We buy for the children's wards of the public hospitals, where children lie or wait alone for hours. We want to tender for a talking companion robot: a friendly standing figure on a wheeled base that comes to a child and offers a tray.

1. We need 1,500 a year at a middle price. Each figure below will be checked on delivery.
2. It may be at most 360 mm wide, 430 mm deep and 1,000 mm high, and weigh at most 12.5 kg, so that one nurse can lift it. It must turn round in a 600 mm gap between beds.
3. It speaks, sings and makes video calls on our contract touch panel (165 x 100 x 5 mm, 7-inch picture). The picture's middle lies 550 to 750 mm above the floor, for a seated child.
4. The head turns at least 70 degrees each way and looks up at least 20, to face the child.
5. The tray carries 1 kg, including two beakers with 50 mm feet.
6. It drives at 0.5 m/s, crosses a 10 mm door strip, and runs four hours on a charge.
7. It stays standing when switched off or flat, and when a child pushes with 25 N at head height (830 mm), from any side.
8. It stops for people and before stairs. A standing adult can stop it with one push.
9. Gaps beside the drive wheels are 5 mm at most, for small fingers.
10. It charges from our existing 12.6 V, 2 A chargers with 5.5 x 2.1 mm plugs. The housing round the battery meets flame class V-0.
11. A hospital technician changes the battery in ten minutes with hand tools.
12. We expect bids from makers of small moulded appliances. They can pay for moulds, but not for complicated ones, and they assemble by hand with screwdrivers.

---

**What the ward asks of the base**

Two needs pull against each other: a narrow, light robot, and a child who pushes at its head. I plan for 10 kg, or 98 N. Summing the pieces puts the centre of mass about 278 mm high and 11 mm ahead of the drive axle. Holding 25 N at 830 mm then needs 25 x 830 / 98 = 212 mm from the centre of mass to every tipping line. A 360 mm width can't give that, so I take all the stance the base can hold and report the shortfall.

**Standing when the power is off**

Two wheels that balance would make the smallest base, but such a robot falls when the battery is flat. Swivel castors would hold it up, but their contact points trail inward, the front pair's when it drives forward and the rear pair's when it backs, which shrinks the stance. I use four omni-wheel castors in fixed forks, 50 mm across. They roll every way and need no room to swivel, so they stand near the ends: 88 mm either side and 152 mm ahead of the axle, 60 mm either side and 124 mm behind it. The drive wheels stand between them, 270 mm apart, so the robot turns on the spot inside a 520 mm circle, which the hands set.

**Keeping the drive wheels on the floor**

With six rigid contacts, an uneven floor would lift the drive wheels. Both drives therefore hang in one U-shaped frame of 4.76 mm S355 plate, pivoted 90 mm ahead of the axle. Two springs, each compressed 24 mm at 1.15 N/mm, push 52 mm behind the pivot: 55 x 52 / 90 = 32 N at the wheels. The drives' own weight adds about 15 N, making 47 N. The pivot is 58 mm high, so driving forward adds 58 / 90 = 0.64 N of wheel load for each newton of thrust. An oil damper slows the droop when the robot steps off a sill, and rubber buffers stop the frame upward.

**Torque for a door strip**

The front castors set the torque. At rest they carry (98 x 135 - 47 x 124) / 276 = 27 N, and about 36 N with a full tray. A 25 mm radius meets a 10 mm edge at a slope of 20 / 15, so the thrust is at most 48 N, or 48 x 0.08 / 2 = 1.9 N m a wheel. The 50:1 gearmotors give 1.0 N m rated and 2.5 N m peak, enough for a short climb. The wheels then carry 47 + 0.64 x 48 = 78 N, so the floor must offer a friction of up to 0.62. At 60 rpm a 160 mm wheel makes 0.5 m/s. Each wheel runs on two 608 bearings in its own sleeve, so the gearbox carries hardly any body weight.

**One steel skeleton, light skins**

Self-supporting shells would need thick walls and would creep at their screws. Instead a 2.66 mm S355 chassis carries two 25.4 x 1.6 mm leg tubes, then a hip plate, two uprights and a shoulder plate. The chassis steps up to the castors on two folded wings in front and a folded tail behind. If a child leans on one end of the tray's front edge until the robot tips, at 98 x 141 / 56.5 = 245 N, the nearer front castor carries (98 + 245) / 2 + 245 x 90 / 176 = 297 N, 38 mm from the wing's root: 11,290 / 42.5 mm³ = 266 MPa nominal against a yield of 355. The bend's corners will see more, so their stress must be worked out before release.

**Arms that hold but don't move**

Jointed arms would add drives and pinch points, and the robot only has to offer a tray. The arms are fixed. One 7.9 mm rod runs through both hands, the tray and a stainless post of 22.2 x 1.2 mm. With 200 N on the tray's front edge, 65 mm ahead of where the post leaves its socket, the post sees 13,000 / 395 mm³ = 33 MPa, even without help from the arms.

**A head that faces the child**

The head is a 156 mm ball in a socket with a 1.5 mm gap, so no neck joint shows. A hobby servo turns a hollow neck through equal gears, and a second one nods the head from inside the ball. Swinging about 0.6 kg up to 60 degrees a second in 0.1 s takes roughly 0.03 N m, against 0.3 rated. If the head's weight lies 20 mm off the nod axis, that takes 0.12 N m. The leads pass through the neck's 13 mm bore, and moulded stops at 85 degrees protect them.

**Seeing stairs and people**

Four ultrasonic pairs in tray and bumper look ahead and out of the front corners. Two range sensors under the tray watch the floor 240 mm ahead of the front castors. Braking lightens the drive wheels to 47 / (1 + 0.3 x 0.64) = 39 N. At a friction of 0.3 that slows 11 kg at 1.07 m/s², so the robot stops in 117 mm plus 25 mm of reaction; I allow 160. Two more sensors look behind, where the robot drives at half speed. A latching button on the ledge behind the head cuts the servos and brakes the motors.

**Tools that 1,500 a year can pay for**

Shells are injection moulded: ABS with 2.5 mm walls, and V-0 ABS with 3 mm walls for deck and pan. Nearly every opening lies along the mould's pull; slides serve mainly ports in side walls and the legs' open soles, and slanted holes are drilled in jigs. Sheet parts are laser-cut and bent, since press tools wouldn't pay back. Axles, sleeves and neck are turned from bar. Motors, servos, castors, bearings, computer, cameras and battery are bought.

**Leads and order of assembly**

No lead shows outside. Supply and signals rise through the leg tubes, and the tray's lead through the post. The suppliers weld the leg columns, press in bearings, bushes, clinch nuts and standoffs, and fit circlips and inserts, since screwdrivers can't do any of that. Chassis, drives, castors and leg columns go together first, then the drive board, deck, post, pan and wheels. The torso frame, screen, chest, collar, head, arms, back, legs and tray follow. The battery goes in last, through a hatch under the base. Behind that hatch five plugs enter the drive board, no two alike.

**Check against the brief**

- Size: met; 320 of 360 mm wide, 377 of 430 deep, 862 of 1,000 high, and about 873 with the head raised.
- Mass: met by estimate, 10 kg of 12.5; to be weighed.
- Turning in 600 mm: met, under 520.
- Panel: met; it fits, with its middle at 650 mm, within 550 to 750.
- Speech, song and calls: to be tested.
- Head: met; 80 degrees each way for 70, 25 up for 20.
- Tray: 1 kg and two wells with 53 mm of flat floor; met, as 10 N is far below the 97 that lift the rear castors and the 200 reckoned for the post.
- Speed: met on a level floor at the pack's nominal 11.1 V; the motors run free at 74 rpm, and 0.5 m/s takes 60. Missed near the end of a charge: at 9 V they run free at just 60, so they need a faster winding or a lower ratio.
- Door strip: to be tested, forward and square on only. At the friction of 0.3 taken for braking, the wheels push just 0.3 x 47 / (1 - 0.3 x 0.64) = 17 N of the 48: missed from a standstill. The buyer must say how slippery the floors are; below 0.62 it needs larger castors. Backing, I expect about 4 mm, so the robot must turn round first.
- Four hours: 87 Wh at 20 W gives 4.3; to be tested.
- Standing unpowered: met on a level floor; the castors carry 27 N in front and 98 - 47 - 27 = 24 N behind.
- 25 N push: missed. The weakest line, from drive wheel to rear castor, is 121 mm away: 98 x 121 / 830 = 14 N. Even with the wheels moved out to the width limit, 155 mm from the middle, it would take 13.6 kg, over the mass limit. The base must grow to 360 mm and be ballasted to 12.5 kg, with narrow castors in its corners and narrow drive wheels in line with them: 25 x 830 / 123 = 169 mm to each side, and rather more to front and back, where the sprung wheels help to lift the robot. That uses up both limits with no reserve, and castors that touch the floor 180 - 169 = 11 mm from the side have still to be found.
- Stopping for people and stairs: to be tested. Behind, nothing looks for people: missed; the back wall needs ultrasonic pairs that cover its full width. Stop button: met, about 740 mm high.
- Finger gaps: missed in part. There are 4 mm over the tyre, but 6 at the pan's underside, and 11 over the tyre when the robot is lifted and the wheels hang. Each tyre needs a rigid guard on the swing frame, which moves with it, keeps within 5 mm of it and reaches close behind the opening's edge.
- Charger: met; the socket is 5.5 x 2.1 mm, and three cells in series take 3 x 4.2 = 12.6 V. V-0 housing: met only with a grade rated V-0 at 1.2 mm, still to be chosen; the battery box has 2 mm walls, but its gussets and the pan's lip have 1.2.
- Battery change: six screws and a plug; to be timed.
- Hand assembly: met in part; besides screwdrivers it takes hex keys, spanners and a glue gun. Welding, pressing, circlips and inserts are the suppliers' work.
- Price and moulds: not costed.

One more weak spot: about 97 N on the tray's front edge lifts the rear castors, and the robot goes over below 200 N. A child must not hang on the tray. So its front edge, now 69 mm ahead of the front castors, must come to lie over them.

None of this is in the model yet; 1 and 2 hold up its release:

1. Ask the buyer how slippery the floors are, find the castors, redraw base and tray so that they still turn in 600 mm, work out the stress in the wings' bends, rework drive and braking, try the push.
2. Add guards and rear ultrasonics; measure the gaps with the wheels up and hanging.
3. Get suppliers' prices; ask the buyer if hex keys, spanners and glue suit the bidders.

design.py (build123d, millimetres) builds the pieces and their assembly, and ends with product, the parts list, where each made piece names the folder of its shop programs. Part 1 of 5:

FILE: design.py
"""Companion robot: a figure with a chest screen and a ball head that turns and nods, on a two-wheel base.

X points to the robot's left, Y backward, Z up. The shells of base, legs, torso and tray share the robot's
origin, on the floor under the torso's seam; those of the head share the ball's centre.
"""

import functools
import math
from bisect import bisect
from itertools import accumulate

from build123d import *


X, Y, Z = Vector(1, 0, 0), Vector(0, 1, 0), Vector(0, 0, 1)
SIDES = (1, -1)  # left, right
FRONT, REAR = -1, 1
VALLEY, RIDGE = -1, 1

# ---------------------------------------------------------------- mouldings and sheet
WALL = 2.5
BASE_WALL = 3.0
DRAFT = 1.5
RIB_DRAFT = 0.6
CORNER_R, BASE_CORNER_R, LENS_CORNER_R = WALL / 2, BASE_WALL / 2, 0.8  # inside corners between walls: half the wall
ROOT_R = 0.6  # a quarter of the wall, at the roots of the legs' deep ribs and the chest's posts
WINDOW_LEAN = 3.2  # of the edges along which core and cavity slide onto each other
LENS_LEAD_IN = 0.7  # behind each lens' opening; it clears the corner at the lens' flange
GROOVE_W, GROOVE_DEPTH = 0.8, 0.5
PAST = 1.0  # bodies start this far behind their parting
BOSS_D, PILOT_D, CLEAR_D = 6.0, 2.3, 3.2  # for 2.9 thread-forming screws
SMALL_BOSS_D, SMALL_PILOT_D = 4.6, 1.7  # for 2.2 thread-forming screws
CUP_PILOT, SPEAKER_PILOT = 7.8, 8.8  # least depths in the short bosses under the cup wells and behind the speakers, which leave room under the screws' tips
WELL_D, WELL_WALL, WELL_FLOOR, NEST = 7.0, 1.6, 2.5, 1.2  # screw wells, in whose ends the bosses nest
BIG_WELL_D = 9.0
NEST_D = BOSS_D + 0.2
# The screws of torso and legs lie up to 305 apart, where two mouldings differ by 0.45: their holes are ISO 273 coarse, and their nests and the arm straps' holes have the same play
COARSE_CLEAR_D, COARSE_NEST_D = 3.6, BOSS_D + 0.7
INSERT_BOSS_D, INSERT_HOLE_D, INSERT_LENGTH = 9.0, 5.0, 6.0  # M4 heat-set inserts
M3_CLEAR, M4_CLEAR = 3.4, 4.5
CLINCH_HOLE = {3: 4.2, 4: 5.4, 6: 8.7}
SHEET, STRIP_T, PLATE_T, FLANGE_T = 1.52, 1.9, 2.66, 4.76  # stock gauges

# ---------------------------------------------------------------- base
BASE_HALF, BASE_NOSE, BASE_TAIL = 157, 210, 136
NOSE_BOW_R, NOSE_CORNER_R, TAIL_CORNER_R = 600, 68, 78
PAN_Z, SEAM_Z, DECK_Z, NOSE_Z = 30, 70, 100, 86
NOSE_START_Y, DECK_EDGE_R, PAN_EDGE_R = -86, 9, 12
AXLE_Y, AXLE_Z, WHEEL_D, WHEEL_X0, WHEEL_W = -20, 80, 160, 116, 38
TREAD, TREAD_CROWN, TREAD_EDGE_R, RIM_T = 7, 0.5, 1.5, 3
GUARD_X0, GUARD_X1, GUARD_Z, GUARD_R, GUARD_EDGE_R, GUARD_LEAN = 107, 154.5, 86, 105, 18, 2.5
GUARD_SWEEP_AT, GUARD_SWEEP_R, GUARD_END_Y = 154, 110, -150  # from this angle on, the mudguard sweeps forward into the deck
DECK_LEAN, PAN_LEAN, LIP = 2, 5, 2
ARCH_R, ARCH_X, DROOP_R = WHEEL_D / 2 + 4, WHEEL_X0 - 3, WHEEL_D / 2 + 1
ARCH_START = 7  # degrees over the axle; below that the arch's ends run straight
SPINE_HALF, SPINE_END_Y, SPINE_Z = 22, 52, (106, 127)
CONE_TOP_Z, CONE_TOP_D, CONE_FOOT = 141, 31, (48, 34)
BUMPER_SONAR_Z, SONAR_PITCH, SONAR_D, SONAR_PORT_D = 53, 25, 12.6, 12.8
CORNER_SONAR_TURN, CORNER_SONAR_SINK = 45, 10  # a pair in each front corner of the bumper; its board lies so far behind the skin

# ---------------------------------------------------------------- post and tray
POST_D, POST_WALL, POST_LEAN = 22.225, 1.2, 5
HAND_Y, HAND_Z, ROD_D = -210, 472, 7.938
TRAY_HALF, TRAY_NOSE, TRAY_TAIL = 100, 241, 97
TRAY_BOW_R, TRAY_NOSE_R, TRAY_TAIL_R = 330, 14, 32
TRAY_FLOOR_Z, TRAY_RIM_Z, TRAY_SONAR_Z = 459, 482, 470
# the tapered collar under the tray: z, half width, y of its front, y of its back
FUNNEL = [(403, 15.5, -219.5, -188.5), (414, 18, -222, -187), (424, 24, -225, -183), (436, 38, -229, -175), (447, 58, -231, -164), (455, 77, -232, -155), (464, 88, -232, -150)]
BASIN_Y, BASIN_SIZE, BASIN_R, BASIN_DEPTH, BASIN_LEAN = -151, (176, 84), 20, 7, 20  # at its floor
CUP_X, CUP_Y, CUP_D, CUP_DEPTH, CUP_SCREW_SINK = 55, -141, 58, 4, 2.5
DISH_Y, DISH_SIZE = -125, (34, 24)

# ---------------------------------------------------------------- legs: z, inner x, outer x, depth to the front, depth to the rear
LEG = [(96, 36, 100, 31, 35), (118, 35, 100, 31, 35), (140, 35, 99, 30, 34), (185, 28, 101, 36, 40), (245, 27, 99, 43, 37), (285, 24, 97, 47, 30), (305, 21, 98, 51, 29),
       (350, 15, 97, 56, 31), (400, 11, 97, 62, 33), (440, 11, 96, 62, 35), (458, 13, 95, 58, 35), (470, 18, 91, 48, 32), (478, 25, 85, 38, 26)]
LEG_FULL, LEG_X, KNEE_LINES, SADDLE_GAP = 3.4, 60, (303, 278), 1
FOOT_X0, FOOT_X1, TOE, HEEL, TOE_Z, INSTEP_Z, FOOT_EDGE_R = 31, 104, 82, 44, 111, 126, 6

# ---------------------------------------------------------------- torso: z, half width, depth to the front, depth to the rear
CHEST = [(466, 84, 78, 50), (490, 89, 95, 56), (535, 91, 102, 59), (546, 92, 103, 60), (556, 95, 104, 60), (600, 96, 114, 60), (650, 96, 99, 60), (700, 95, 82, 57), (716, 92, 72, 52), (730, 86, 63, 46)]
CHEST_FULL = {FRONT: 6, REAR: 4.5}
COLLAR = [(636, 66, 48, 46), (660, 72, 54, 59), (677, 76, 59, 68), (694, 80, 67, 80), (705, 83, 72, 94), (713, 84, 75, 109), (720, 85, 79, 121), (727, 85, 82, 124), (745, 85, 84, 125)]
COLLAR_FULL = {FRONT: 2.2, REAR: 2.6}
BACKPACK = [(464, 54, 0, 59), (519, 67, 0, 78), (560, 71, 0, 88), (615, 72, 0, 91), (660, 71, 0, 88), (695, 66, 0, 80), (714, 58, 0, 70)]
BACK_COVER = [(37, 497), (41, 520), (53, 552), (57, 600), (55, 664)]  # x, z of the line round the backpack's face
TORSO_Z0, TORSO_Z1, COLLAR_Z, COLLAR_TILT = 475, 722, 727, 5
SCREEN_W, SCREEN_H, SCREEN_Y, SCREEN_Z, SCREEN_TILT = 155, 87, -82, 650, 19
BELLY_Y, LIGHT_Z, LIGHT_D, LIGHT_GAP, RING_D, RING_Y = -100, 544, 58, 0.3, 94, -105
CAMERA_Z, CAMERA_D, MIC_X = 707, 8, 14.5
PINHOLE_D, CHEST_PINHOLE_Z, LEDGE_PINHOLE = 1.6, 718, (65, 729)
LEDGE_T, COLLAR_BEAD = 3, 0.9
WAIST_Z, WAIST_X = 552, 73  # a line on each flank, from there outward
STOP_Y, STOP_BUSH_D = 90, 16  # the stop button, on the ledge behind the head
SHOULDER_X, SHOULDER_Z, SHOULDER_RX, SHOULDER_R = 112, 671, 44, 53
HIP_X, HIP_Z, HIP_HALF, HIP_DEPTH, HIP_R, HIP_BOTTOM = 56, 494, (42.5, 44), {FRONT: 51, REAR: 38}, 62, 461
CROTCH_Z, CROTCH_HALF, CROTCH_DEPTH = 486, (11.5, 31), {FRONT: 81, REAR: 50}

# ---------------------------------------------------------------- arms: distance from the shoulder, underside, top, half width
ARM_X = 125
ARM_LENGTH = math.hypot(HAND_Y, SHOULDER_Z - HAND_Z)
ARM_WAY = Vector(0, HAND_Y, HAND_Z - SHOULDER_Z).normalized()
ARM = [(12, -28, 28, 27), (35, -27.5, 27.5, 27), (70, -25.5, 25.5, 26.5), (105, -23.5, 23.5, 25.5), (116, -23, 22.5, 25), (124, -22.5, 18.5, 25), (146, -22, 18, 24.5), (155, -21.5, 21, 24),
       (200, -19.5, 19.5, 21.5), (238, -18, 18, 19.5), (249, -17.5, 17.5, 19), (256, -15, 15, 16), (276, -14, 14, 15)]
ARM_FULL, ARM_LINES, ARM_SEAT, ARM_SEAT_SKEW = 2.3, (104, 178, 236), 37, 28
UPPER_ARM_LINE, ELBOW_AT, ELBOW_R, ELBOW_SPAN = 46, (137, -4), 16, (180, 50)  # lines on the outer shell alone
FIST_AT, FIST_HALF, FIST_DEPTH = (ARM_LENGTH - 5, 3), (29, 25), 24.8
DISC_D, DISC_T, DISC_PLUG_D, DISC_PLUG = 36, 5.5, 22, 5
HOOK_W, HOOK_T, HOOK_BARB, HOOK_LEDGE = 5, 1.1, 0.5, 3  # two hooks hold each disc; their backs slope, and let go at about 100 N
HOOK_POCKET = (1.8, HOOK_W + 1.5)

# ---------------------------------------------------------------- head, about the ball's centre
HEAD_Z, HEAD_R, SOCKET_GAP = 782, 78, 1.5
EYE_X, EYE_Z, EYE_HALF = 28.5, 14, (14, 18.5)
EYE_DISH, EYE_DISH_R = 2.3, 250  # the surround of each eye: how far its middle lies under the ball, and its upright radius
CROWN_Z, CROWN_TILT, CREST_Y, CREST_HALF, CREST_TOP = 59, 4, -45, 28, 80
CROWN_CAMERA_Z, CROWN_LAMP_X = 70, 9.5
CROWN_PEAK = [(12, 1), (29, -3), (37, 1)]  # x, and height over the rim, of the point over each eye
EAR_RISE, EAR_HALF = 15, (5.5, 9)
FACE_HALF, JAW_Z, CHIN_Z, TEMPLE_PINHOLE = 54.5, -27, -56, (49, 38)
PAN_RANGE, NOD_RANGE = (-80, 80), (-25, 8)
NECK_SLOT = (13.5, -29, 48)  # half width at its ends, front and back of the slot under the head

# ---------------------------------------------------------------- inside the base
CHASSIS_Z = 48  # top face
CHASSIS_UNDER = CHASSIS_Z - PLATE_T
CHASSIS_HALF, CHASSIS_WAIST, CHASSIS_BACK, NOSE_HALF, NOSE_BEND_Y, NOSE_LENGTH = 108, 85, 66, 50, -146, 44
CHASSIS_BEND_R, RELIEF = 4, 3
DECK_SCREWS = [(hand * x, y) for x, y in ((31, -132), (102, -74), (98, 55)) for hand in SIDES]
DECK_RIBS, DECK_OPENING, DECK_OPENING_AT = (DECK_SCREWS[2][1], 80), (64, 85), (69, -4)
DRIVE_RELIEF_W, DRIVE_RELIEF_X, DRIVE_NOTCH_X = 26, (21.5, 112), 32.3  # over each motor and sleeve the deck is half as thick; under the foot it is notched
# The robot stands on four unsprung castors at the very ends of its base, and springs press the driven wheels on the floor between them.
# The castors have omni wheels in fixed forks: they roll every way, need no room to swivel, and never trail in under the robot. It takes sills going forward
FRONT_CASTOR, REAR_CASTOR = (88, -172), (60, 104)  # the left ones
CASTOR_WHEEL_D, CASTOR_WHEEL_W, CASTOR_AXLE_D, CASTOR_H, CASTOR_PLATE, CASTOR_HOLES = 50, 26, 6, 66, (52, 32, 2), (40, 20)
CASTOR_ROLLERS, CASTOR_ROLLER_D, CASTOR_ROLLER_LENGTH, CASTOR_PIN_D = 4, 12, 20, 3  # so many rollers in each of a wheel's two rows
CASTOR_FORK_W, CASTOR_GAP = CASTOR_WHEEL_W + 0.4 + 2 * CASTOR_PLATE[2], 2  # the pan's slots keep this gap round fork and wheel
CASTOR_SEAT = CASTOR_H - CASTOR_WHEEL_D / 2  # over its axle
WING_W, TAIL_Y, TAIL_W = 36, 44, 90  # the chassis steps up to the castors' seats: a wing on each side of its nose, and a tail
# Both drives hang in one frame, which trails from two pivots, so that driving forward adds to the wheels' load.
PIVOT_Y, PIVOT_Z, SWING = -110, 58, (-4.5, 1)  # from where it stands on a level floor: down onto the chassis, up to the rubber buffers
CHEEK_X, CHEEK_T, CHEEK_TOP, SWING_BACK_Y, SWING_BEND_R = 88, FLANGE_T, 94, 27.5, 9  # inner faces of its cheeks and its back
PIVOT_D, PIVOT_SHOULDER, PIVOT_THREAD_D, PIVOT_THREAD, PIVOT_EYE = 8, 8, 6, 11, 9  # shoulder screws; metal round their axis
BUSH_D, BUSH_GRIP, BUSH_LENGTH, BUSH_FLANGE_D, BUSH_FLANGE, BUSH_PLAY = 10, 0.04, 5.5, 15, 1, 0.4  # sold oversize, for a reamed hole
LUG_X, LUG_Y = CHEEK_X - BUSH_FLANGE - BUSH_PLAY, (-103, -86)  # the chassis' lugs for the pivots: outer face, ends of the bend
SPRING_WIRE, SPRING_D, SPRING_COILS, SPRING_FREE, SPRING_FITTED = 1.1, 12, 10, 50, 26  # 1.15 N/mm
SPRING_X, SPRING_Y, SPRING_Z = CHEEK_X + CHEEK_T / 2, -58, PIVOT_Z + PIVOT_EYE
SPRING_TONGUE, SPRING_SEAT = 8, 6  # a tongue of the frame stands in each spring's lower end, and an M6 standoff in its upper
SPRING_BRACKET_X, SPRING_BRACKET_W = 80, 22  # outer face of its wall
SPRING_SCREWS = [(hand * 69.5, SPRING_Y + end * 5) for hand in SIDES for end in SIDES]
# A damper on the frame's back stands on the chassis and slows the wheels' droop, so that stepping 12 down pitches the robot 4.5 degrees at most; with a full tray it tips at 24.
DAMPER_D, DAMPER_LENGTH, DAMPER_PLATE, DAMPER_PITCH, DAMPER_ROD_D, DAMPER_TIP = 13, 48, (44, 3, 16), 32, 3, (6, 4)
DAMPER_TRAVEL = (-3, 12)  # of its rod, from where it stands
DAMPER_AT = Vector(0, SWING_BACK_Y - DAMPER_D / 2 - 0.5, CHASSIS_Z + DAMPER_TIP[1] + DAMPER_TRAVEL[1])
DAMPER_HOLES = [Vector(hand * DAMPER_PITCH / 2, SWING_BACK_Y, DAMPER_AT.Z + DAMPER_PLATE[2] / 2) for hand in SIDES]
BUFFER, BUFFER_CORNER_R, BUFFER_SHELF, BUFFER_X, BUFFER_Z = (30, 10, 10), 1, (30, 12), 55, 87  # underside; they take a fall of 50 with 620 N a wheel, and the frame bears 1050
MOTOR_OFFSET, MOTOR_PCD, MOTOR_SHAFT_D, MOTOR_SHAFT, MOTOR_FLAT = 7, 31, 6, 21, 5.5  # 37 mm gearmotor face
MOTOR_HOLES = [(MOTOR_PCD / 2 * math.cos(math.radians(a)), MOTOR_PCD / 2 * math.sin(math.radians(a)) - MOTOR_OFFSET) for a in (0, 180, 240, 300)]
CHEEK_HOLES = [(AXLE_Y - y, AXLE_Z + x) for x, y in MOTOR_HOLES]  # each gearbox lies behind its shaft
SLEEVE_X = CHEEK_X + CHEEK_T  # sleeve and axle are measured outward from here
SLEEVE_FLANGE_D, SLEEVE_FLANGE, SLEEVE_D, SLEEVE_LENGTH, SLEEVE_BORE, SLEEVE_PILOT_D, SLEEVE_PILOT = 50, 4, 28, 41.5, 19, 22, 2.4
BEARING_BORE, BEARING_D, BEARING_W, BEARING_AT, BEARING_SEAT_D = 8, 22, 7, 24.5, 21.99  # 608
CIRCLIP_GROOVE_D, CIRCLIP_GROOVE = 23, 1.1  # DIN 472, 22 bore
AXLE_START, AXLE_COLLAR_D, AXLE_COLLAR_END, AXLE_SHOULDER_D, AXLE_SOCKET, SET_SCREWS_AT = 2.5, 15, 21.5, 11.5, 15, (7, 13.5)
SPACER_D, SPACER_LENGTH, HUB_LENGTH, AXLE_FLATS, AXLE_THREAD_D, AXLE_THREAD = 12, 5, 10, 6.2, 6, 11
HUB_AT = BEARING_AT + 2 * BEARING_W + SPACER_LENGTH
WHEEL_FACE = 18  # from the hub's inner face
BATTERY_Y, BATTERY = -28, (170, 70, 22)  # nine 18650 cells in a row, with their strips, protection board and sleeve
BATTERY_PLUG, BATTERY_PLUG_X = (22, 5.2, 10.2), 7  # XT30, coupled
# The pack touches nothing but plastic: it lies in a moulded box, under an insulating sheet that a foam pad presses on all nine cells.
BOX_WALL, BOX_PLAY, BOX_DRAFT, BOX_EAR, BOX_HOLES, BOX_NOTCH, BOX_RELIEF = 2, 0.5, 1, (14, 12, 3), (58, 88), (38, 21), (10, 3)
PAD, PAD_CORNER_R, PAD_SQUEEZED, PAD_HOLE_D, INSULATOR_T = (168, 40, 5), 4, 3.5, 10, 0.5
BATTERY_TOP = CHASSIS_UNDER - PAD_SQUEEZED - INSULATOR_T
HATCH_Y, HATCH_OPENING, HATCH_CORNER_R, HATCH_Z, HATCH_SCREW_X = -35, (BATTERY[0] + 8, 120), {FRONT: 28, REAR: 3}, 14.5, 100
BOARD_Y, BOARD, BOARD_HOLES, BOARD_STANDOFF, BOARD_T = -80, (128, 72), (120, 64), 10, 1.6
# What is on the chassis or goes up a leg is plugged in on top of the board, before the deck goes on. What comes later is plugged in underneath, through the hatch.
DRIVE_PLUGS = {"stop": (4, 17), "right motor": (-29, 29), "left motor": (-13, 29), "neck": (14, 29), "computer": (33, 29), "rear left edge": (3, 7), "rear right edge": (3, 0)}
HATCH_PLUGS, FUSE_AT = {"battery": (-58, -9), "switch": (-58, 3), "charger": (54, 5), "tray": (54, -2.5), "bumper": (54, -10)}, (-44, -2)
PLUG_WINDOW, PLUG_WINDOW_AT = (29, 29), (52.5, BOARD_Y - 1.5)  # in the chassis, under those plugs and the fuse
LANE_X, LANE_Z = 91.5, 38  # the leads' way past the battery's ends
NOSE_WAY_D, NOSE_NOTCH_X = 16, 32  # a hole for the tray's lead, and a notch in the front edge for the bumper's
# Four time-of-flight sensors measure how far off the floor is, outside the tyres' track. Two look down from under the tray, 240 ahead of the front castors; with a full tray,
# a friction of 0.3 and 50 ms to react, the robot stops from full speed in 160. Two look out through the back of the base, 70 behind the rear castors; it backs at half speed, and stops in 35
TRAY_EDGE_AT, TRAY_EDGE_HEADING, TRAY_EDGE_TILT = (80, -169, 466.5), 24, 30  # the left one's board; degrees from straight ahead, and from plumb
TRAY_EDGE_WINDOW, TRAY_EDGE_POST = (7, 10), (5.4, 8.6)
EDGE_TAB_AT, EDGE_HEADING = (105, 96), 145  # the left rear one's bend; degrees from straight ahead
EDGE_TAB, EDGE_TILT, EDGE_SCREWS, EDGE_STANDOFF = (34, 19), 55, (8, 12), 6
EDGE_WINDOW, EDGE_WINDOW_AT = (14, 10), 15.5  # in the back wall; so far from the sensor's board
SWITCH_X, JACK_X, PANEL_Z = -22, 22, 52
NICHE_W, NICHE_DEPTH, NICHE_TOP = 34, 6, 64  # switch and socket lie sunk in the back wall, out of the way of skirting boards
SOCKET_D, SOCKET_LENGTH, SOCKET_FLOOR, SOCKET_WAY_D, SOCKET_PCD, SOCKET_BOLT = 38, 32, 4, 18, 30, 16
SOCKET_TURN = -120  # by one screw, so that its cross bolt goes in from the front, between the chassis' wings
POST_TOP, POST_WAY_AT, POST_WAY_D = 7.5, 20, 8  # above the cross rod; the notch for the tray's lead ends so far below it

# ---------------------------------------------------------------- inside legs and torso
STOOL, STOOL_WALL, STOOL_Y, STOOL_HOLES = (42, 63.5, 63.5), 4.76, -7, [(x, y) for x in (14, -14) for y in (-17, 17)]
TUBE_D, TUBE_WALL, LEG_FLANGE_Z = 25.4, 1.6, 476.3
TUBE_SEAT_D, TUBE_SEAT, TUBE_LEAD_IN = TUBE_D + 0.2, 2.5, 0.5  # a counterbore in stool and flange centres the tube for welding
TUBE_Z0, TUBE_Z1 = CHASSIS_Z + STOOL[2] - TUBE_SEAT, LEG_FLANGE_Z + TUBE_SEAT
LEG_FLANGE, LEG_FLANGE_HOLES, LEG_WAY_D = 44, (28, 30), 20
LEG_SCREWS, LEG_RIBS = [(85, 150), (85, 255), (38, 255), (33, 340), (84, 425), (30, 425)], (180, 300, 400)
HIP_PLATE_Z = LEG_FLANGE_Z + FLANGE_T
UPRIGHT_X, UPRIGHT_HALF, UPRIGHT_FRONT = 83, 22, -38  # inner face, half width of its foot, front edge
FRONT_SCREW_X, FRONT_SCREW_Z, REAR_SCREW_X, REAR_SCREW_Z = 60, (515, 575), 73, (508, 570, 632)
POST_RIB_W = 20  # across each post that holds the chest to the frame
FRAME_FRONT, FRAME_REAR = UPRIGHT_FRONT - 2 * SHEET, UPRIGHT_HALF + 2 * SHEET
SHOULDER_PLATE_Z, SHOULDER_PLATE_Y = 690, (-26, 30)  # top face
NECK_Z = SHOULDER_PLATE_Z - PLATE_T
SHOULDER_SCREW, HIP_COVER_SCREW = (118, 701), (88.5, 476)
ARM_EYE, ARM_EYE_SLOT, ARM_STRAP_W, ARM_SCREWS, HAND_FLOOR = -8, 2, 16, (68, 130, 192, 244), 20
PANEL, PANEL_GAP = (165, 100, 5), 0.7
BRACKET_SCREWS = [(-28, 622), (-28, 660)]
COMPUTER, COMPUTER_HOLES, COMPUTER_STANDOFF = (100, 64), (92, 56), 8
CAMERA_Y, CAMERA_SCREW_X = -61, 22
LIGHT_BOARD_Y, LIGHT_BOARD, LIGHT_SCREW_X = -93, (82, 34), 36
LIGHT_PLUGS = {"base": (0, -12), "pan servo": (-14, 12), "nod servo": (0, 12), "eyes": (14, 12)}
CARD_Y, CARD_Z, CARD_SCREWS = -70, 538, [(62, 530), (62, 546)]
CARD_MOUTH, CARD_HOLDER = (87.3, 534), (14, 13, 1.8)  # push-push microSD holder: x and z of its mouth, which lies in the skin
AUDIO_MOUTH, AUDIO_NOSE_D, AUDIO_PLUG = (88.2, 545), 5, (3.5, 14)  # socket for a 3.5 mm plug, likewise
SPEAKER_X, SPEAKER_Y, SPEAKER_Z, SPEAKER_D, SPEAKER_EAR = 26, 75, 585, 40, 25

# ---------------------------------------------------------------- neck
NECK_BEARING = (20, 32, 7)  # two 6804
NECK_SEAT_D, NECK_SEATS = NECK_BEARING[1] - 0.04, 2 * NECK_BEARING[2]
NECK_D, NECK_BORE, NECK_FLANGE_D, NECK_FLANGE, NECK_PCD, NECK_FLATS = 23.5, 13, 38, 5, 30, 18
YOKE_Z, YOKE_X = -36, (-28, 26)  # underside, inner faces
NECK_TOP = HEAD_Z + YOKE_Z - NECK_Z  # neck, housing and gears are measured from the top of the bearings
NECK_FLATS_FROM, GEAR_TOP, GEAR_BOTTOM, NECK_END = -19, -25.5, -32.5, -43
NECK_THREAD_D, NECK_SHOULDER = 17, GEAR_BOTTOM - 0.1  # the lock nut is tightened on this shoulder, not on the plastic gear
PAN_STOP, STOP_R, STOP_LUG, STOP_HEIGHT = 85, 17, 40, 7  # degrees each way; radius; degrees that the gear's lug spans
MODULE, TEETH, BACKLASH = 1.5, 32, 0.25
PINION_Y, PAN_SERVO_FACE = MODULE * TEETH, -21.5
COLLAR_SCREW_X, COLLAR_CUP_D, HOUSING_SCREWS = 27, 66, [(37, 20), (-37, 20), (37, -18), (-37, -18)]
SERVO, SERVO_AXIS, SERVO_LUG, SERVO_HOLES = (40, 20, 38), 10, (8, 2.5), (48, 10)  # standard servo: case, output from its end, lugs under the face
SERVO_PLAY, SERVO_NOTCH = (1.2, 0.8), (3.5, 3.6)  # its window is so much larger, and has a notch, so deep and wide, for the lead
SERVO_LUGS = [(SERVO[0] / 2 - SERVO_AXIS + i * SERVO_HOLES[0] / 2, j * SERVO_HOLES[1] / 2) for i in SIDES for j in SIDES]
NOD_SERVO_FACE = YOKE_X[1] + SHEET + sum(SERVO_LUG)
HORN, HORN_PCD, IDLER_STANDOFF, IDLER_SEAT_D = 7.5, 14, 8, 9.99
CRADLE_X = (YOKE_X[0] - IDLER_STANDOFF - 3 + PLATE_T, NOD_SERVO_FACE + HORN)  # inner faces
CRADLE_Y, CRADLE_Z, CRADLE_W, CRADLE_HOLES = -44, -20, 24, (40, 12)
HEAD_SCREWS = [(hand * x, z, meet) for x, z, meet in ((22, 47, -28), (49, -37, -22)) for hand in SIDES]
CROWN_TAB = 2
EYE_SEAT_Y, EYE_FLANGE, EYE_BOARD, EYE_SCREW, EYE_PLUG = -55, 1.5, (84, 28), 8, (-8, 0)

# ---------------------------------------------------------------- cables
CABLE_BEND, CABLE_SLACK = 3.5, 22  # radius in diameters; half the free length at a joint


# ================================================================ shaping helpers
def tan(degrees):
    return math.tan(math.radians(degrees))


def peg(at, way, d, length, draft=0.0):
    """A round post or hole, d across where it starts, that widens along its way by the draft."""
    plane = Plane(origin=at, z_dir=way)
    if not draft:
        return Solid.make_cylinder(d / 2, length, plane)
    return Solid.make_cone(d / 2, d / 2 + length * tan(draft), length, plane)


def slab(at, way, across, size, length, draft=0.0):
    """The same with a rectangular section; its first size lies across."""
    (w, h), grow = size, length * tan(draft)
    plane = Plane(origin=at, x_dir=across, z_dir=Vector(across).cross(Vector(way)))
    plane = Plane(origin=plane.from_local_coords((-w / 2, 0, -h / 2)), x_dir=plane.x_dir, z_dir=plane.z_dir)
    return Solid.make_wedge(w, length, h, -grow, -grow, w + grow, h + grow, plane)


def beyond(plane, reach=900):
    """All that lies on the side to which the plane points."""
    return slab(plane.origin, plane.z_dir, plane.x_dir, (2 * reach, 2 * reach), reach)


def parting(side):
    """The seam between a front and a rear shell, pointing into that shell."""
    return Plane(origin=(0, 0, 0), x_dir=X, z_dir=Y * side)


def depth_to(solid, at, way):
    """How far a ray runs before it meets the solid's skin."""
    runs = [(point - Vector(at)).dot(Vector(way)) for point, _ in solid.find_intersection_points(Axis(at, way))]
    return min(run for run in runs if run > 0.01)


def flowing(rows):
    """A curve through the rows that never overshoots them, as a function of their first column."""
    stations = [row[0] for row in rows]
    rates = [[(b - a) / (q[0] - p[0]) for a, b in zip(p[1:], q[1:])] for p, q in zip(rows, rows[1:])]
    slopes = [rates[0], *([2 * a * b / (a + b) if a * b > 0 else 0 for a, b in zip(p, q)] for p, q in zip(rates, rates[1:])), rates[-1]]

    def at(station):
        k = min(max(bisect(stations, station) - 1, 0), len(rows) - 2)
        h = stations[k + 1] - stations[k]
        t = min(max((station - stations[k]) / h, 0), 1)
        return [(1 + 2 * t) * (1 - t) ** 2 * a + t * (1 - t) ** 2 * h * p + t * t * (3 - 2 * t) * b + t * t * (t - 1) * h * q
                for a, b, p, q in zip(rows[k][1:], rows[k + 1][1:], slopes[k], slopes[k + 1])]

    return at


def arch(u0, u1, depth, full, draft=DRAFT, spans=14):
    """Half a section, from u1 over the crown to u0. full: 2 is an ellipse, 6 nearly square."""
    middle, half, lean = (u0 + u1) / 2, (u1 - u0) / 2, depth * tan(draft)
    turns = [k * math.pi / 400 for k in range(401)]
    rises = [abs(math.sin(t)) ** (2 / full) if 0 < k < 400 else 0 for k, t in enumerate(turns)]
    fine = [Vector(middle + (half - lean * r) * math.copysign(abs(math.cos(t)) ** (2 / full), math.cos(t)), depth * r) for t, r in zip(turns, rises)]
    run = [0, *accumulate((b - a).length for a, b in zip(fine, fine[1:]))]
    spots = [(bisect(run, s := run[-1] * k / spans) - 1, s) for k in range(1, spans)]
    points = [fine[0], *(fine[i] + (fine[i + 1] - fine[i]) * ((s - run[i]) / (run[i + 1] - run[i])) for i, s in spots), fine[-1]]
    ways = [Vector(-lean, way * depth).normalized() * (run[-1] / spans) for way in (1, -1)]
    return Edge.make_spline(points, ways, parameters=list(range(spans + 1)), scale=False)


def half_body(rows, full, inset, along, across, pull, step=9):
    """Half a limb, lofted through rows (station, u0, u1, depth). With an inset: the room inside, open at both ends."""
    curve, behind = flowing(rows), PAST + inset / 2
    first, last = rows[0][0] - inset / 2, rows[-1][0] + inset / 2
    count, sections = round((rows[-1][0] - rows[0][0]) / step), []
    for k in range(count + 1):
        station = first + (last - first) * k / count
        near = [(curve(station + inset * j / 8), inset * math.sqrt(1 - (j / 8) ** 2)) for j in range(-8, 9)]
        u0, u1, depth = max(r[0] + e for r, e in near), min(r[1] - e for r, e in near), min(r[2] - e for r, e in near)
        plane = Plane(origin=along * station - pull * behind, x_dir=across, z_dir=across.cross(pull))
        sections.append(plane * Wire([arch(u0, u1, depth + behind, full), Edge.make_line((u0, 0), (u1, 0))]))
    return Solid.make_loft(sections)


def upright_half(rows, full, inset, side, step=9):
    """The front or rear half of a body whose rows are (z, half width, front depth, rear depth)."""
    return half_body([(z, -half, half, front if side == FRONT else rear) for z, half, front, rear in rows], full, inset, Z, X, Y * side, step)


def oval(a, b, full=2.0):
    turns = [k * math.pi / 12 for k in range(24)]
    radii = [(abs(math.cos(t)) ** full + abs(math.sin(t)) ** full) ** (-1 / full) for t in turns]
    return Wire([Edge.make_spline([Vector(a * r * math.cos(t), b * r * math.sin(t)) for t, r in zip(turns, radii)], periodic=True, parameters=list(range(25)))])


def pillow(plane, half, depth, full, crown, inset, top=0.3):
    """A bulge on a plane: ovals that shrink to a small flat top. crown: 2 is a dome, 4 nearly a box."""
    behind, sections = PAST + inset / 2, []
    end = math.atan2((1 - top**crown) ** (1 / crown), top)
    for k in range(9):
        t = end * k / 8
        r = (math.cos(t) ** crown + math.sin(t) ** crown) ** (-1 / crown)
        rise = (depth - inset + behind) * r * math.sin(t) / (1 - top**crown) ** (1 / crown)
        a, b = ((size - inset - rise * tan(DRAFT)) * r * math.cos(t) for size in half)
        sections.append(plane.offset(rise - behind) * oval(a, b, full))
    return Solid.make_loft(sections)


def bowed_plan(half, nose, tail, bow_r, nose_r, tail_r, inset=0.0):
    """A plan with a bowed front at y = -nose, a straight back at y = tail and round corners."""
    half, nose, tail, bow_r = half - inset, nose - inset, tail - inset, bow_r - inset
    corner = -nose + bow_r - math.sqrt(bow_r**2 - half**2)
    with BuildSketch() as plan:
        with BuildLine():
            ThreePointArc((-half, corner), (0, -nose), (half, corner))
            Polyline((half, corner), (half, tail), (-half, tail), (-half, corner))
        make_face()
        fillet(plan.vertices().group_by(Axis.Y)[0], nose_r - inset)
        fillet(plan.vertices().group_by(Axis.Y)[-1], tail_r - inset)
    return plan.sketch


def side_profile(points, inset, half=200):
    """A profile of (y, z, corner radius), drawn right across the robot."""
    with BuildPart() as body:
        with BuildSketch(Plane.YZ) as profile:
            Polygon(*[p[:2] for p in points], align=None)
            if inset:
                offset(amount=-inset, kind=Kind.INTERSECTION)
            for y, z, radius in points:
                if radius:
                    fillet(profile.vertices().sort_by_distance((y, z))[0], radius - inset)
        extrude(amount=half, both=True)
    return body.part


def post_at(z):
    """The point of the post's axis at that height."""
    return Vector(0, HAND_Y + (HAND_Z - z) * tan(POST_LEAN), z)


POST_WAY = (post_at(1) - post_at(0)).normalized()
SCREEN = Plane(origin=(0, SCREEN_Y, SCREEN_Z), x_dir=X, z_dir=(0, -1, tan(SCREEN_TILT)))
COLLAR_RIM = Plane(origin=(0, 0, COLLAR_Z), x_dir=X, z_dir=(0, -tan(COLLAR_TILT), 1))
CROWN_RIM = Plane(origin=(0, 0, CROWN_Z), x_dir=X, z_dir=(0, -tan(CROWN_TILT), 1))
ARM_UP = ARM_WAY.cross(X)
ARM_SEAT_PLANE = Plane(origin=(ARM_SEAT, 0, 0), x_dir=Y, z_dir=(1, 0, tan(ARM_SEAT_SKEW)))  # in the right arm's own frame


def arm_seat(hand):
    """The facet of the shoulder on which the arm sits, pointing at the arm."""
    return Plane(origin=Vector(hand * ARM_X, 0, SHOULDER_Z) + ARM_WAY * ARM_SEAT, x_dir=ARM_UP, z_dir=ARM_WAY + X * hand * tan(ARM_SEAT_SKEW))


# ================================================================ outer forms; an inset gives the room inside
def base_plan(inset=0.0):
    return bowed_plan(BASE_HALF, BASE_NOSE, BASE_TAIL, NOSE_BOW_R, NOSE_CORNER_R, TAIL_CORNER_R, inset)


@functools.cache
def guard_form(inset):
    """The left mudguard."""
    radius, foot, low = GUARD_R - inset, SEAM_Z - 4 - inset, PAN_Z
    with BuildPart() as guard:
        with BuildSketch(Plane.YZ.offset(GUARD_X0 - 5)):
            with BuildLine():
                hoop = CenterArc((AXLE_Y, GUARD_Z), radius, 3, GUARD_SWEEP_AT - 3)
                sweep = JernArc(hoop @ 1, hoop % 1, GUARD_SWEEP_R + inset, -45)
                tail = (hoop @ 0).X + ((hoop @ 0).Y - low) * tan(3)
                Polyline(sweep @ 1, ((sweep @ 1).X, low), (tail, low), hoop @ 0)
            make_face()
        extrude(amount=GUARD_X1 - GUARD_X0 + 10)
        split(bisect_by=Plane(origin=(GUARD_X0 + inset, 0, SEAM_Z), z_dir=(1, 0, -tan(DRAFT))))
        split(bisect_by=Plane(origin=(GUARD_X1 - inset, 0, SEAM_Z), z_dir=(-1, 0, -tan(GUARD_LEAN))))
        rims = [e for face in guard.faces().sort_by(Axis.X)[::len(guard.faces()) - 1] for e in face.edges()]
        fillet([e for e in rims if e.center().Z > low + 1 and e.center().Y > (sweep @ 1).X + 1], GUARD_EDGE_R - inset)
        split(bisect_by=Plane.XY.offset(foot))
        split(bisect_by=Plane(origin=(0, GUARD_END_Y, 0), z_dir=Y))
    return guard.part


@functools.cache
def deck_form(inset):
    slope = (DECK_Z - NOSE_Z) / (BASE_NOSE + NOSE_START_Y)
    with BuildPart() as deck:
        extrude(Pos(0, 0, SEAM_Z - PAST - inset) * base_plan(inset - (PAST + inset) * tan(DECK_LEAN)), amount=50, taper=DECK_LEAN)
        top = [(-300, DECK_Z - (300 + NOSE_START_Y) * slope, 0), (NOSE_START_Y, DECK_Z, 60), (200, DECK_Z, 0), (200, 0, 0), (-300, 0, 0)]
        add(side_profile(top, inset), mode=Mode.INTERSECT)
        fillet([e for e in deck.edges() if e.bounding_box().min.Z > SEAM_Z + 5 and not (e.length > 250 and e.center().Y < 0 and abs(e.center().X) < 1 and e.geom_type == GeomType.LINE)], DECK_EDGE_R - inset)
    with BuildPart() as spine:
        start = post_at(SPINE_Z[0]).Y
        add(slab((0, (start + SPINE_END_Y) / 2, NOSE_Z - 8), Z, X, (2 * (SPINE_HALF + 4 - inset), SPINE_END_Y - start + 8 - 2 * inset), 60, -8))
        split(bisect_by=Plane(origin=(0, SPINE_END_Y, SPINE_Z[1] - inset), z_dir=(0, SPINE_Z[1] - SPINE_Z[0], start - SPINE_END_Y)))
        fillet([e for e in spine.edges() if e.center().Z > NOSE_Z - 7], 5.5 - inset)
    with BuildPart() as cone:
        with BuildSketch(Plane(origin=post_at(NOSE_Z - 8) + Y * 6)):
            Ellipse(CONE_FOOT[0] - inset * 1.15, CONE_FOOT[1] - inset)
        with BuildSketch(Plane(origin=post_at(CONE_TOP_Z - inset))):
            Ellipse(CONE_TOP_D / 2 + 0.5 - inset * 0.6, CONE_TOP_D / 2 - inset * 0.85)
        loft()
    with BuildPart() as form:
        add([deck.part, guard_form(inset), guard_form(inset).mirror(Plane.YZ)])
        add(spine.part)
        add(cone.part)
    return form.part


@functools.cache
def pan_form(inset):
    with BuildPart() as pan:
        extrude(Pos(0, 0, SEAM_Z + PAST + inset) * base_plan(inset - (PAST + inset) * tan(PAN_LEAN)), amount=SEAM_Z + PAST - PAN_Z, dir=-Z, taper=PAN_LEAN)
        fillet(pan.edges().group_by(Axis.Z)[0], PAN_EDGE_R - inset)
        for x in (SWITCH_X, JACK_X):
            at = (x, BASE_TAIL - (SEAM_Z - PAN_Z + 1) * tan(PAN_LEAN) + NICHE_DEPTH, PAN_Z - 1)
            add(slab(at, Z, X, (NICHE_W + 2 * inset, 4 * NICHE_DEPTH + 2 * inset), NICHE_TOP - PAN_Z + 1 + inset, -PAN_LEAN), mode=Mode.SUBTRACT)
    return pan.part


@functools.cache
def leg_form(side, inset):
    """The left leg with its foot."""
    reach, middle = TOE if side == FRONT else HEEL, (FOOT_X0 + FOOT_X1) / 2
    with BuildPart() as foot:
        add(slab((middle, -side * (12 + inset), DECK_Z + 5), Y * side, X, (FOOT_X1 - FOOT_X0 - 2 * inset, 90), reach + 12, -DRAFT))
        fall = (INSTEP_Z - TOE_Z) / TOE if side == FRONT else tan(6)
        split(bisect_by=Plane(origin=(0, 0, INSTEP_Z - inset), z_dir=(0, -side * fall, -1)))
        fillet([e for e in foot.edges() if e.center().Z > DECK_Z - 30 and e.center().Y * side > -10], FOOT_EDGE_R - inset)
    with BuildPart() as leg:
        add(half_body([(z, x0, x1, front if side == FRONT else rear) for z, x0, x1, front, rear in LEG], LEG_FULL, inset, Z, X, Y * side))
        add(foot.part)
    return leg.part


def hip_barrel(inset):
    """The round underside of the hips, which lies in a saddle on each leg."""
    return peg((-150, 0, HIP_BOTTOM + HIP_R), X, 2 * (HIP_R - inset), 300).rotate(Axis((0, 0, HIP_BOTTOM + HIP_R), X), 180)


def backpack_form(inset):
    return upright_half(BACKPACK, 3.2, inset, REAR, 20).translate(-Y * 0.4)


@functools.cache
def torso_form(side, inset):
    """Chest, collar, shoulders and hips; the chest light's ring in front, the backpack behind."""
    pull = Y * side
    if side == FRONT:
        crease, brow = SCREEN_Z + (BELLY_Y - SCREEN_Y) / tan(SCREEN_TILT), TORSO_Z1 - 5
        outline = [(20, TORSO_Z0 - 1, 0), (20, TORSO_Z1 + 1, 0), (SCREEN_Y + (brow - SCREEN_Z) * tan(SCREEN_TILT), brow, 16), (BELLY_Y, crease, 20), (BELLY_Y, 515, 40), (-84, TORSO_Z0 + 4, 14)]
    else:
        outline = [(-20, TORSO_Z0 - 0.5, 0), (120, TORSO_Z0 + 3, 0), (120, TORSO_Z1 - 8, 0), (-20, TORSO_Z1 + 1, 0)]
    with BuildPart() as shoulder:
        with BuildSketch(Plane(origin=(SHOULDER_X, -side * PAST, SHOULDER_Z), x_dir=X, z_dir=Z * side)):
            Ellipse(SHOULDER_RX - inset, SHOULDER_R - inset)
            split(bisect_by=Plane.XZ)
        revolve(axis=Axis((0, -side * PAST, SHOULDER_Z), X))
        if side == FRONT:
            split(bisect_by=arm_seat(1).offset(-inset), keep=Keep.BOTTOM)
    with BuildPart() as hip:
        add(pillow(parting(side).shift_origin((HIP_X, 0, HIP_Z)), HIP_HALF, HIP_DEPTH[side], 4, 3.2, inset))
        add(hip_barrel(inset), mode=Mode.INTERSECT)
    with BuildPart() as torso:
        add(upright_half(CHEST, CHEST_FULL[side], inset, side, 8))
        if side == REAR:
            add(backpack_form(inset))
        add(side_profile(outline, inset), mode=Mode.INTERSECT)
        add(upright_half(COLLAR, COLLAR_FULL[side], inset, side, 4).translate(-pull * 0.2))
        add([shoulder.part, shoulder.part.mirror(Plane.YZ)])
        add([hip.part.translate(-pull * 0.3), hip.part.mirror(Plane.YZ).translate(-pull * 0.3)])
        add(pillow(parting(side).shift_origin((0, 0, CROTCH_Z)).offset(-0.6), CROTCH_HALF, CROTCH_DEPTH[side], 2.5, 2.6, inset))
        if side == FRONT:
            add(peg((0, RING_Y + inset, LIGHT_Z), Y, RING_D - 1.3 * inset, 24, 24))
    return torso.part


@functools.cache
def arm_form(side, inset):
    """The right arm's outer (1) or inner (-1) half: X runs from the shoulder to the hand, Y up, Z outward."""
    with BuildPart() as arm:
        add(half_body(ARM, ARM_FULL, inset, X, Y, Z * side, 4))
        add(pillow(Plane(origin=(*FIST_AT, -side * 0.3), x_dir=X, z_dir=Z * side), FIST_HALF, FIST_DEPTH + 0.3, 2.2, 2.6, inset, 0.5))
        if side > 0:
            add(peg((ARM_LENGTH, 0, FIST_DEPTH + 0.7 - inset), -Z, DISC_D - 5 - 2 * inset, 17, 6))
    return arm.part


def tray_plan(inset=0.0):
    return bowed_plan(TRAY_HALF, TRAY_NOSE, -TRAY_TAIL, TRAY_BOW_R, TRAY_NOSE_R, TRAY_TAIL_R, inset)


@functools.cache
def tray_form(inset):
    curve, count = flowing([(z, half, -front, back) for z, half, front, back in FUNNEL]), 12
    bottom, top = FUNNEL[0][0] + inset, TRAY_FLOOR_Z + 1 + inset
    with BuildPart() as tray:
        extrude(Pos(0, 0, TRAY_RIM_Z + PAST + inset) * tray_plan(1 + inset - inset * tan(3)), amount=TRAY_RIM_Z + PAST - TRAY_FLOOR_Z, dir=-Z, taper=3)
        fillet(tray.edges().group_by(Axis.Z)[0], 4.5 - inset)
        sections = []
        for k in range(count + 1):
            z = bottom + (top - bottom) * k / count
            half, front, back = (min(curve(z + inset * j / 8)[i] - inset * math.sqrt(1 - (j / 8) ** 2) for j in range(-8, 9)) for i in range(3))
            sections.append(Pos(0, (back - front) / 2, z) * oval(half, (back + front) / 2))
        add(Solid.make_loft(sections))
    return tray.part


def ball(radius):
    """A ball whose poles lie at the neck and under the crown, and whose seam lies at the back."""
    return Solid.make_sphere(radius, Plane(origin=(0, 0, 0), x_dir=(0.3, 1, 0), z_dir=(0, -0.09, 1)))


@functools.cache
def head_form(side, inset):
    with BuildPart() as head:
        add(ball(HEAD_R - inset))
        if side == FRONT:
            tip, bridge = Vector(0, -69.5, -17), Vector(0, -70, 16)
            with BuildPart() as nose:
                with BuildSketch(Plane(origin=tip, x_dir=bridge - tip, z_dir=-X)):
                    with BuildLine():
                        end = CenterArc((0, 0), 9.5 - inset, 83, 97)
                        Polyline(end @ 1, ((bridge - tip).length, 0), ((bridge - tip).length, 5.5 - inset), end @ 0)
                    make_face()
                revolve(axis=Axis(tip, bridge - tip))
            add(nose.part)
    return head.part

@functools.cache
def crown_form(inset):
    crest = [(CREST_Y - 6, CREST_HALF, CREST_TOP - 1), (-25, CREST_HALF - 2, CREST_TOP), (0, 21, CREST_TOP - 0.5), (22, 17, 73), (36, 14, 64)]
    floor = CROWN_Z - 7
    with BuildPart() as ridge:
        add(half_body([(y, -half, half, top - floor) for y, half, top in crest], 1.8, inset, Y, X, Z).translate(Z * floor))
        split(bisect_by=Plane(origin=(0, CREST_Y + inset, CROWN_CAMERA_Z), z_dir=(0, 1, -tan(6))))
    with BuildPart() as crown:
        add([ball(HEAD_R - inset), ridge.part])
    return crown.part


# ================================================================ features of the mouldings
def hollowed(outer, room, seam, inside=()):
    """An outer form less its room, ending at the seam. The bosses and ribs inside stop at the wall, and may stand past the seam."""
    back = Plane(origin=seam.origin, x_dir=seam.x_dir, z_dir=-seam.z_dir)
    air = room.fuse(beyond(back, 1200))
    return outer.fuse(beyond(back.offset(0.3), 1000)).cut(air.cut(*inside) if inside else air)


def creases(form, kind, where):
    """The valleys or the ridges in which two faces of a form meet, as far as their middles lie there."""
    sides = {}
    for face in form.faces():
        for edge in face.edges():
            if edge.length > 0.01 and where(edge @ 0.5):
                sides.setdefault(edge, []).append((face.normal_at(edge @ 0.5), edge % 0.5))
    pairs = [(edge, *pair) for edge, pair in sides.items() if len(pair) == 2]
    return [edge for edge, (one, along), (other, _) in pairs if kind * one.cross(other).dot(along) > 0.05]


def blended(form, kind, radius, where):
    """The form with those creases rounded."""
    solid = form.solid()
    return solid.fillet(radius, creases(solid, kind, where))


def boss(at, way, d=BOSS_D, length=100):
    return peg(at, way, d, length, RIB_DRAFT)


def pilot(room, at, way, d=PILOT_D, least=0):
    """The cored hole of a boss, down to the wall, or into it as far as its least depth asks."""
    return peg(at - way, way, d + 0.1, min(max(depth_to(room, at, way) + 0.5, least + 1), 11 * d), -RIB_DRAFT)


def insert_hole(at, way, depth):
    """A straight seat for the insert, and the cored hole under it."""
    return peg(at - way, way, INSERT_HOLE_D, INSERT_LENGTH + 1.5).fuse(peg(at, way, INSERT_HOLE_D - 0.1, depth - 0.5, -RIB_DRAFT))


def well(at, way, d=WELL_D, nest=NEST):
    """The tube of a screw well. at is the face that meets the boss, way the way in which the screw points."""
    return peg(Vector(at) + way * nest, -way, d + 2 * WELL_WALL, 120, RIB_DRAFT)


def well_bore(at, way, d=WELL_D, more=0.0):
    return peg(Vector(at) - way * (WELL_FLOOR - more), -way, d + 2 * more, 160, RIB_DRAFT)


def well_holes(at, way, d=WELL_D, clear=CLEAR_D, nest=NEST, nest_d=NEST_D):
    holes = [well_bore(at, way, d), peg(Vector(at) + way / 2, -way, clear, WELL_FLOOR + 1)]
    return holes + [peg(at, way, nest_d, nest + 1)] if nest else holes


def coarse_well_holes(at, way):
    return well_holes(at, way, clear=COARSE_CLEAR_D, nest_d=COARSE_NEST_D)


def rib(at, way, across, length, depth=100, thickness=1.2):
    return slab(at, way, across, (length, thickness), depth, RIB_DRAFT)


def meeting(room, at, way, length=17):
    """Where a boss of about that length ends."""
    return Vector(at) + way * round(depth_to(room, at, way) - length)


def grooves(form, planes):
    """Moulded lines round a limb."""
    return [slab(p.origin - p.z_dir * GROOVE_W / 2, p.z_dir, p.x_dir, (400, 400), GROOVE_W).cut(form) for p in planes]


def scribed(plane, line, form):
    """A moulded line that is drawn on a plane, and cut down to the form from the side to which the plane points."""
    with BuildPart() as groove:
        with BuildSketch(plane):
            for edge in line.edges():
                SlotArc(edge, GROOVE_W)
        extrude(amount=70)
        add(form, mode=Mode.SUBTRACT)
    return groove.part


def prism(face, way, length):
    return Solid.extrude(face, Vector(way) * length)


def corners(size, centre=(0, 0)):
    return [(centre[0] + i * size[0] / 2, centre[1] + j * size[1] / 2) for i in SIDES for j in SIDES]


def on_circle(pcd, angles):
    return [(pcd / 2 * math.cos(math.radians(a)), pcd / 2 * math.sin(math.radians(a))) for a in angles]


# ================================================================ base mouldings
SEAM = Plane.XY.offset(SEAM_Z)
PAN_SEAM = Plane(origin=(0, 0, SEAM_Z), x_dir=X, z_dir=-Z)
PIVOT, AXLE = Vector(0, PIVOT_Y, PIVOT_Z), Vector(0, AXLE_Y, AXLE_Z)
LOWEST_AXLE = PIVOT + (AXLE - PIVOT).rotate(Axis.X, SWING[0])
# At each castor's axle, pointing at its seat; the front pair leans with the chassis' nose.
CASTORS = [Plane(origin=(hand * x, y, CASTOR_WHEEL_D / 2), x_dir=X, z_dir=up) for (x, y), up in ((FRONT_CASTOR, POST_WAY), (REAR_CASTOR, Z)) for hand in SIDES]


def corner_sonar(hand):
    """The board of the sonar in a front corner of the bumper, pointing out."""
    x, out = BASE_HALF - NOSE_CORNER_R, (-Y).rotate(Axis.Z, hand * CORNER_SONAR_TURN)
    centre = Vector(hand * x, NOSE_BOW_R - BASE_NOSE - math.sqrt((NOSE_BOW_R - NOSE_CORNER_R) ** 2 - x**2), BUMPER_SONAR_Z)
    return Plane(origin=centre + out * (NOSE_CORNER_R - CORNER_SONAR_SINK), x_dir=out.cross(Z) * hand, z_dir=out)


def rear_panel(x):
    """The floor of the niche in the pan's back wall at x, pointing out."""
    return Plane(origin=(x, BASE_TAIL - NICHE_DEPTH - (SEAM_Z - PANEL_Z) * tan(PAN_LEAN), PANEL_Z), x_dir=X, z_dir=(0, 1, -tan(PAN_LEAN)))


def wheel_arches():
    with BuildPart() as opening:
        with BuildSketch(Plane.YZ.offset(ARCH_X)):
            with BuildLine():
                hoop = CenterArc((AXLE_Y, AXLE_Z), ARCH_R, ARCH_START, 180 - 2 * ARCH_START)
                spread = (hoop @ 0).X - AXLE_Y + ((hoop @ 0).Y - SEAM_Z + 5) * tan(WINDOW_LEAN)
                Polyline(hoop @ 1, (AXLE_Y - spread, SEAM_Z - 5), (AXLE_Y + spread, SEAM_Z - 5), hoop @ 0)
            make_face()
        extrude(amount=55)
    return [opening.part, opening.part.mirror(Plane.YZ)]


def wheel_slots():
    """Pan and deck follow the square-shouldered tyres within 5, too closely for a child's finger; only the pan's underside gives way to 6, for the wheels' droop."""
    return [peg(at + X * hand * ARCH_X, X * hand, 2 * radius, 55) for hand in SIDES for at, radius in ((AXLE, ARCH_R), (LOWEST_AXLE, DROOP_R))]


def blended_deck(inset):
    """Mudguards, spine and cone run into the deck with a radius."""
    return blended(deck_form(inset), VALLEY, BASE_CORNER_R + inset, lambda at: at.Z > SEAM_Z + 5)


def make_deck():
    """The top of the base, with its mudguards, the spine between the feet and the cone round the post.

    With the leg shells off it slides up the post, and lays bare the drive board and the gearmotors.
    """
    with BuildPart() as room:
        add(blended(blended_deck(BASE_WALL), RIDGE, BASE_CORNER_R, lambda at: at.Z > DECK_Z))
        extrude(Pos(0, 0, SEAM_Z - 1) * base_plan(BASE_WALL / 2), amount=LIP + 1.2)
    feet = [Vector(x, y, CHASSIS_Z) for x, y in DECK_SCREWS]
    inside = [boss(at, Z, INSERT_BOSS_D, 52) for at in feet]
    inside += [slab(at + Z * 24, Z, way, (12, 1.4), 28, 0.6) for at in feet for way in (X, Y)]
    inside += [slab((0, y, DECK_Z - 11), Z, X, (200, 1.6), 28, RIB_DRAFT) for y in DECK_RIBS]
    with BuildPart() as deck:
        add(hollowed(blended_deck(0), room.part, SEAM, inside))
        add([insert_hole(at, Z, depth_to(room.part, at + Z * 30, Z) + 30) for at in feet], mode=Mode.SUBTRACT)
        add(wheel_arches(), mode=Mode.SUBTRACT)
        add(peg(post_at(CONE_TOP_Z - BASE_WALL / 2) - Z * 4, Z, POST_D + 1.8, 10), mode=Mode.SUBTRACT)
        with BuildSketch(Plane.XY.offset(DECK_Z - 5)):  # under the feet, for the leg columns and the swing frame
            with Locations([(hand * DECK_OPENING_AT[0], DECK_OPENING_AT[1]) for hand in SIDES]):
                RectangleRounded(*DECK_OPENING, 4)
        extrude(amount=6, mode=Mode.SUBTRACT)
        for (x0, x1), depth in ((DRIVE_RELIEF_X, BASE_WALL / 2), ((DRIVE_NOTCH_X, LEG_X), BASE_WALL + 1)):
            add([slab((hand * x0, AXLE_Y + MOTOR_OFFSET, DECK_Z - BASE_WALL), X * hand, Y, (DRIVE_RELIEF_W, 2 * depth), x1 - x0) for hand in SIDES], mode=Mode.SUBTRACT)
    return deck.part


def edge_windows():
    """Where the rear floor-edge sensors look through the wall."""
    return [slab((at * Pos(0, 0, -EDGE_WINDOW_AT)).position - Y * 8, Y, X, EDGE_WINDOW, 90) for at in REAR_EDGE_SENSORS]


def pan_front_ports():
    return [peg((hand * SONAR_PITCH / 2, -BASE_NOSE + 6, BUMPER_SONAR_Z), -Y, SONAR_PORT_D, 60) for hand in SIDES]


CORNER_PORTS = [corner_sonar(hand).shift_origin(corner_sonar(hand).from_local_coords((end * SONAR_PITCH / 2, 0))) for hand in SIDES for end in SIDES]  # drilled in a jig


def pan_rear_ports():
    """For charge socket and rocker switch."""
    at = lambda x: rear_panel(x).origin - Y * 4.5 + Z * 0.13
    return [peg(at(JACK_X), Y, 8.4, 60), slab(at(SWITCH_X), Y, X, (19.2, 13.1), 60)] + edge_windows()


def pan_wells():
    return [Vector(x, y, CHASSIS_UNDER) for x, y in DECK_SCREWS]


def castor_slots():
    """They follow the wheels' rims, and their sides lean."""
    width, d = CASTOR_FORK_W + 2 * CASTOR_GAP, CASTOR_WHEEL_D + 2 * CASTOR_GAP
    return [peg(at.origin - X * width, X, d, 2 * width) & slab(at.origin, Z, X, (width, 2 * d), d, -WINDOW_LEAN) for at in CASTORS]


def make_pan(corner_ports=CORNER_PORTS):
    """The bumper and underside of the base."""
    room = pan_form(BASE_WALL)
    hatch = [Vector(hand * HATCH_SCREW_X, HATCH_Y, PAN_Z + 10) for hand in SIDES]
    inside = [well(at, Z, BIG_WELL_D, 0) for at in pan_wells()] + [boss(at, -Z) for at in hatch]
    inside += [slab((hand * (ARCH_X - 2), AXLE_Y, round(LOWEST_AXLE.Z - SLEEVE_D / 2) - 2), -Z, Y, (2 * ARCH_R, 1.6), 40, RIB_DRAFT) for hand in SIDES]
    with BuildPart() as pan:
        add(hollowed(pan_form(0), room, PAN_SEAM, inside))
        extrude(Pos(0, 0, SEAM_Z) * (base_plan(BASE_WALL / 2 + 0.15) - base_plan(BASE_WALL - 0.15)), amount=LIP, dir=Z)
        add(wheel_slots(), mode=Mode.SUBTRACT)
        add([hole for at in pan_wells() for hole in well_holes(at, Z, BIG_WELL_D, M4_CLEAR, 0)], mode=Mode.SUBTRACT)
        add([peg(at + Z, -Z, PILOT_D, 12) for at in hatch], mode=Mode.SUBTRACT)
        add(castor_slots(), mode=Mode.SUBTRACT)
        with BuildSketch(Plane.XY.offset(PAN_Z - 1)):  # opening for battery, fuse and plugs
            with Locations((0, HATCH_Y)):
                add(hatch_plan())
        extrude(amount=BASE_WALL + 2, mode=Mode.SUBTRACT)
        add(pan_front_ports() + pan_rear_ports() + [peg(port.origin, port.z_dir, SONAR_PORT_D, CORNER_SONAR_SINK) for port in corner_ports], mode=Mode.SUBTRACT)
    return pan.part


def hatch_plan(more=0.0):
    """The opening in the pan, and so much more."""
    with BuildSketch() as plan:
        Rectangle(*(size + 2 * more for size in HATCH_OPENING))
        fillet(plan.vertices().group_by(Axis.Y)[0], HATCH_CORNER_R[FRONT] + more)
        fillet(plan.vertices().group_by(Axis.Y)[-1], HATCH_CORNER_R[REAR] + more)
    return plan.sketch


def hatch_form(inset):
    with BuildPart() as tub:
        extrude(Pos(0, 0, PAN_Z + inset) * hatch_plan(4 - inset), amount=PAN_Z - HATCH_Z, dir=-Z, taper=3)
        fillet(tub.edges().group_by(Axis.Z)[0], 4 - inset)
    return tub.part


def make_hatch():
    """The belly under the battery, the fuse and the plugs."""
    with BuildPart() as hatch:
        add(hatch_form(0))
        with BuildSketch(Plane.XY.offset(PAN_Z)):
            add(hatch_plan(6))
            SlotCenterToCenter(2 * HATCH_SCREW_X, 11)
            with Locations([(hand * HATCH_SCREW_X, 0) for hand in SIDES]):
                Circle(CLEAR_D / 2, mode=Mode.SUBTRACT)
        extrude(amount=-WALL)
        add(hatch_form(WALL), mode=Mode.SUBTRACT)
    return hatch.part


def battery_box_form(inset):
    floor, more = BATTERY_TOP - BATTERY[2] - BOX_WALL + inset, BOX_PLAY + BOX_WALL - inset
    with BuildPart() as tub:
        with BuildSketch(Plane.XY.offset(floor)):
            RectangleRounded(BATTERY[0] + 2 * more, BATTERY[1] + 2 * more, more + 1)
        extrude(amount=CHASSIS_UNDER + inset - floor, taper=-BOX_DRAFT)
        fillet(tub.edges().group_by(Axis.Z)[0], more + 0.5)
    return tub.part
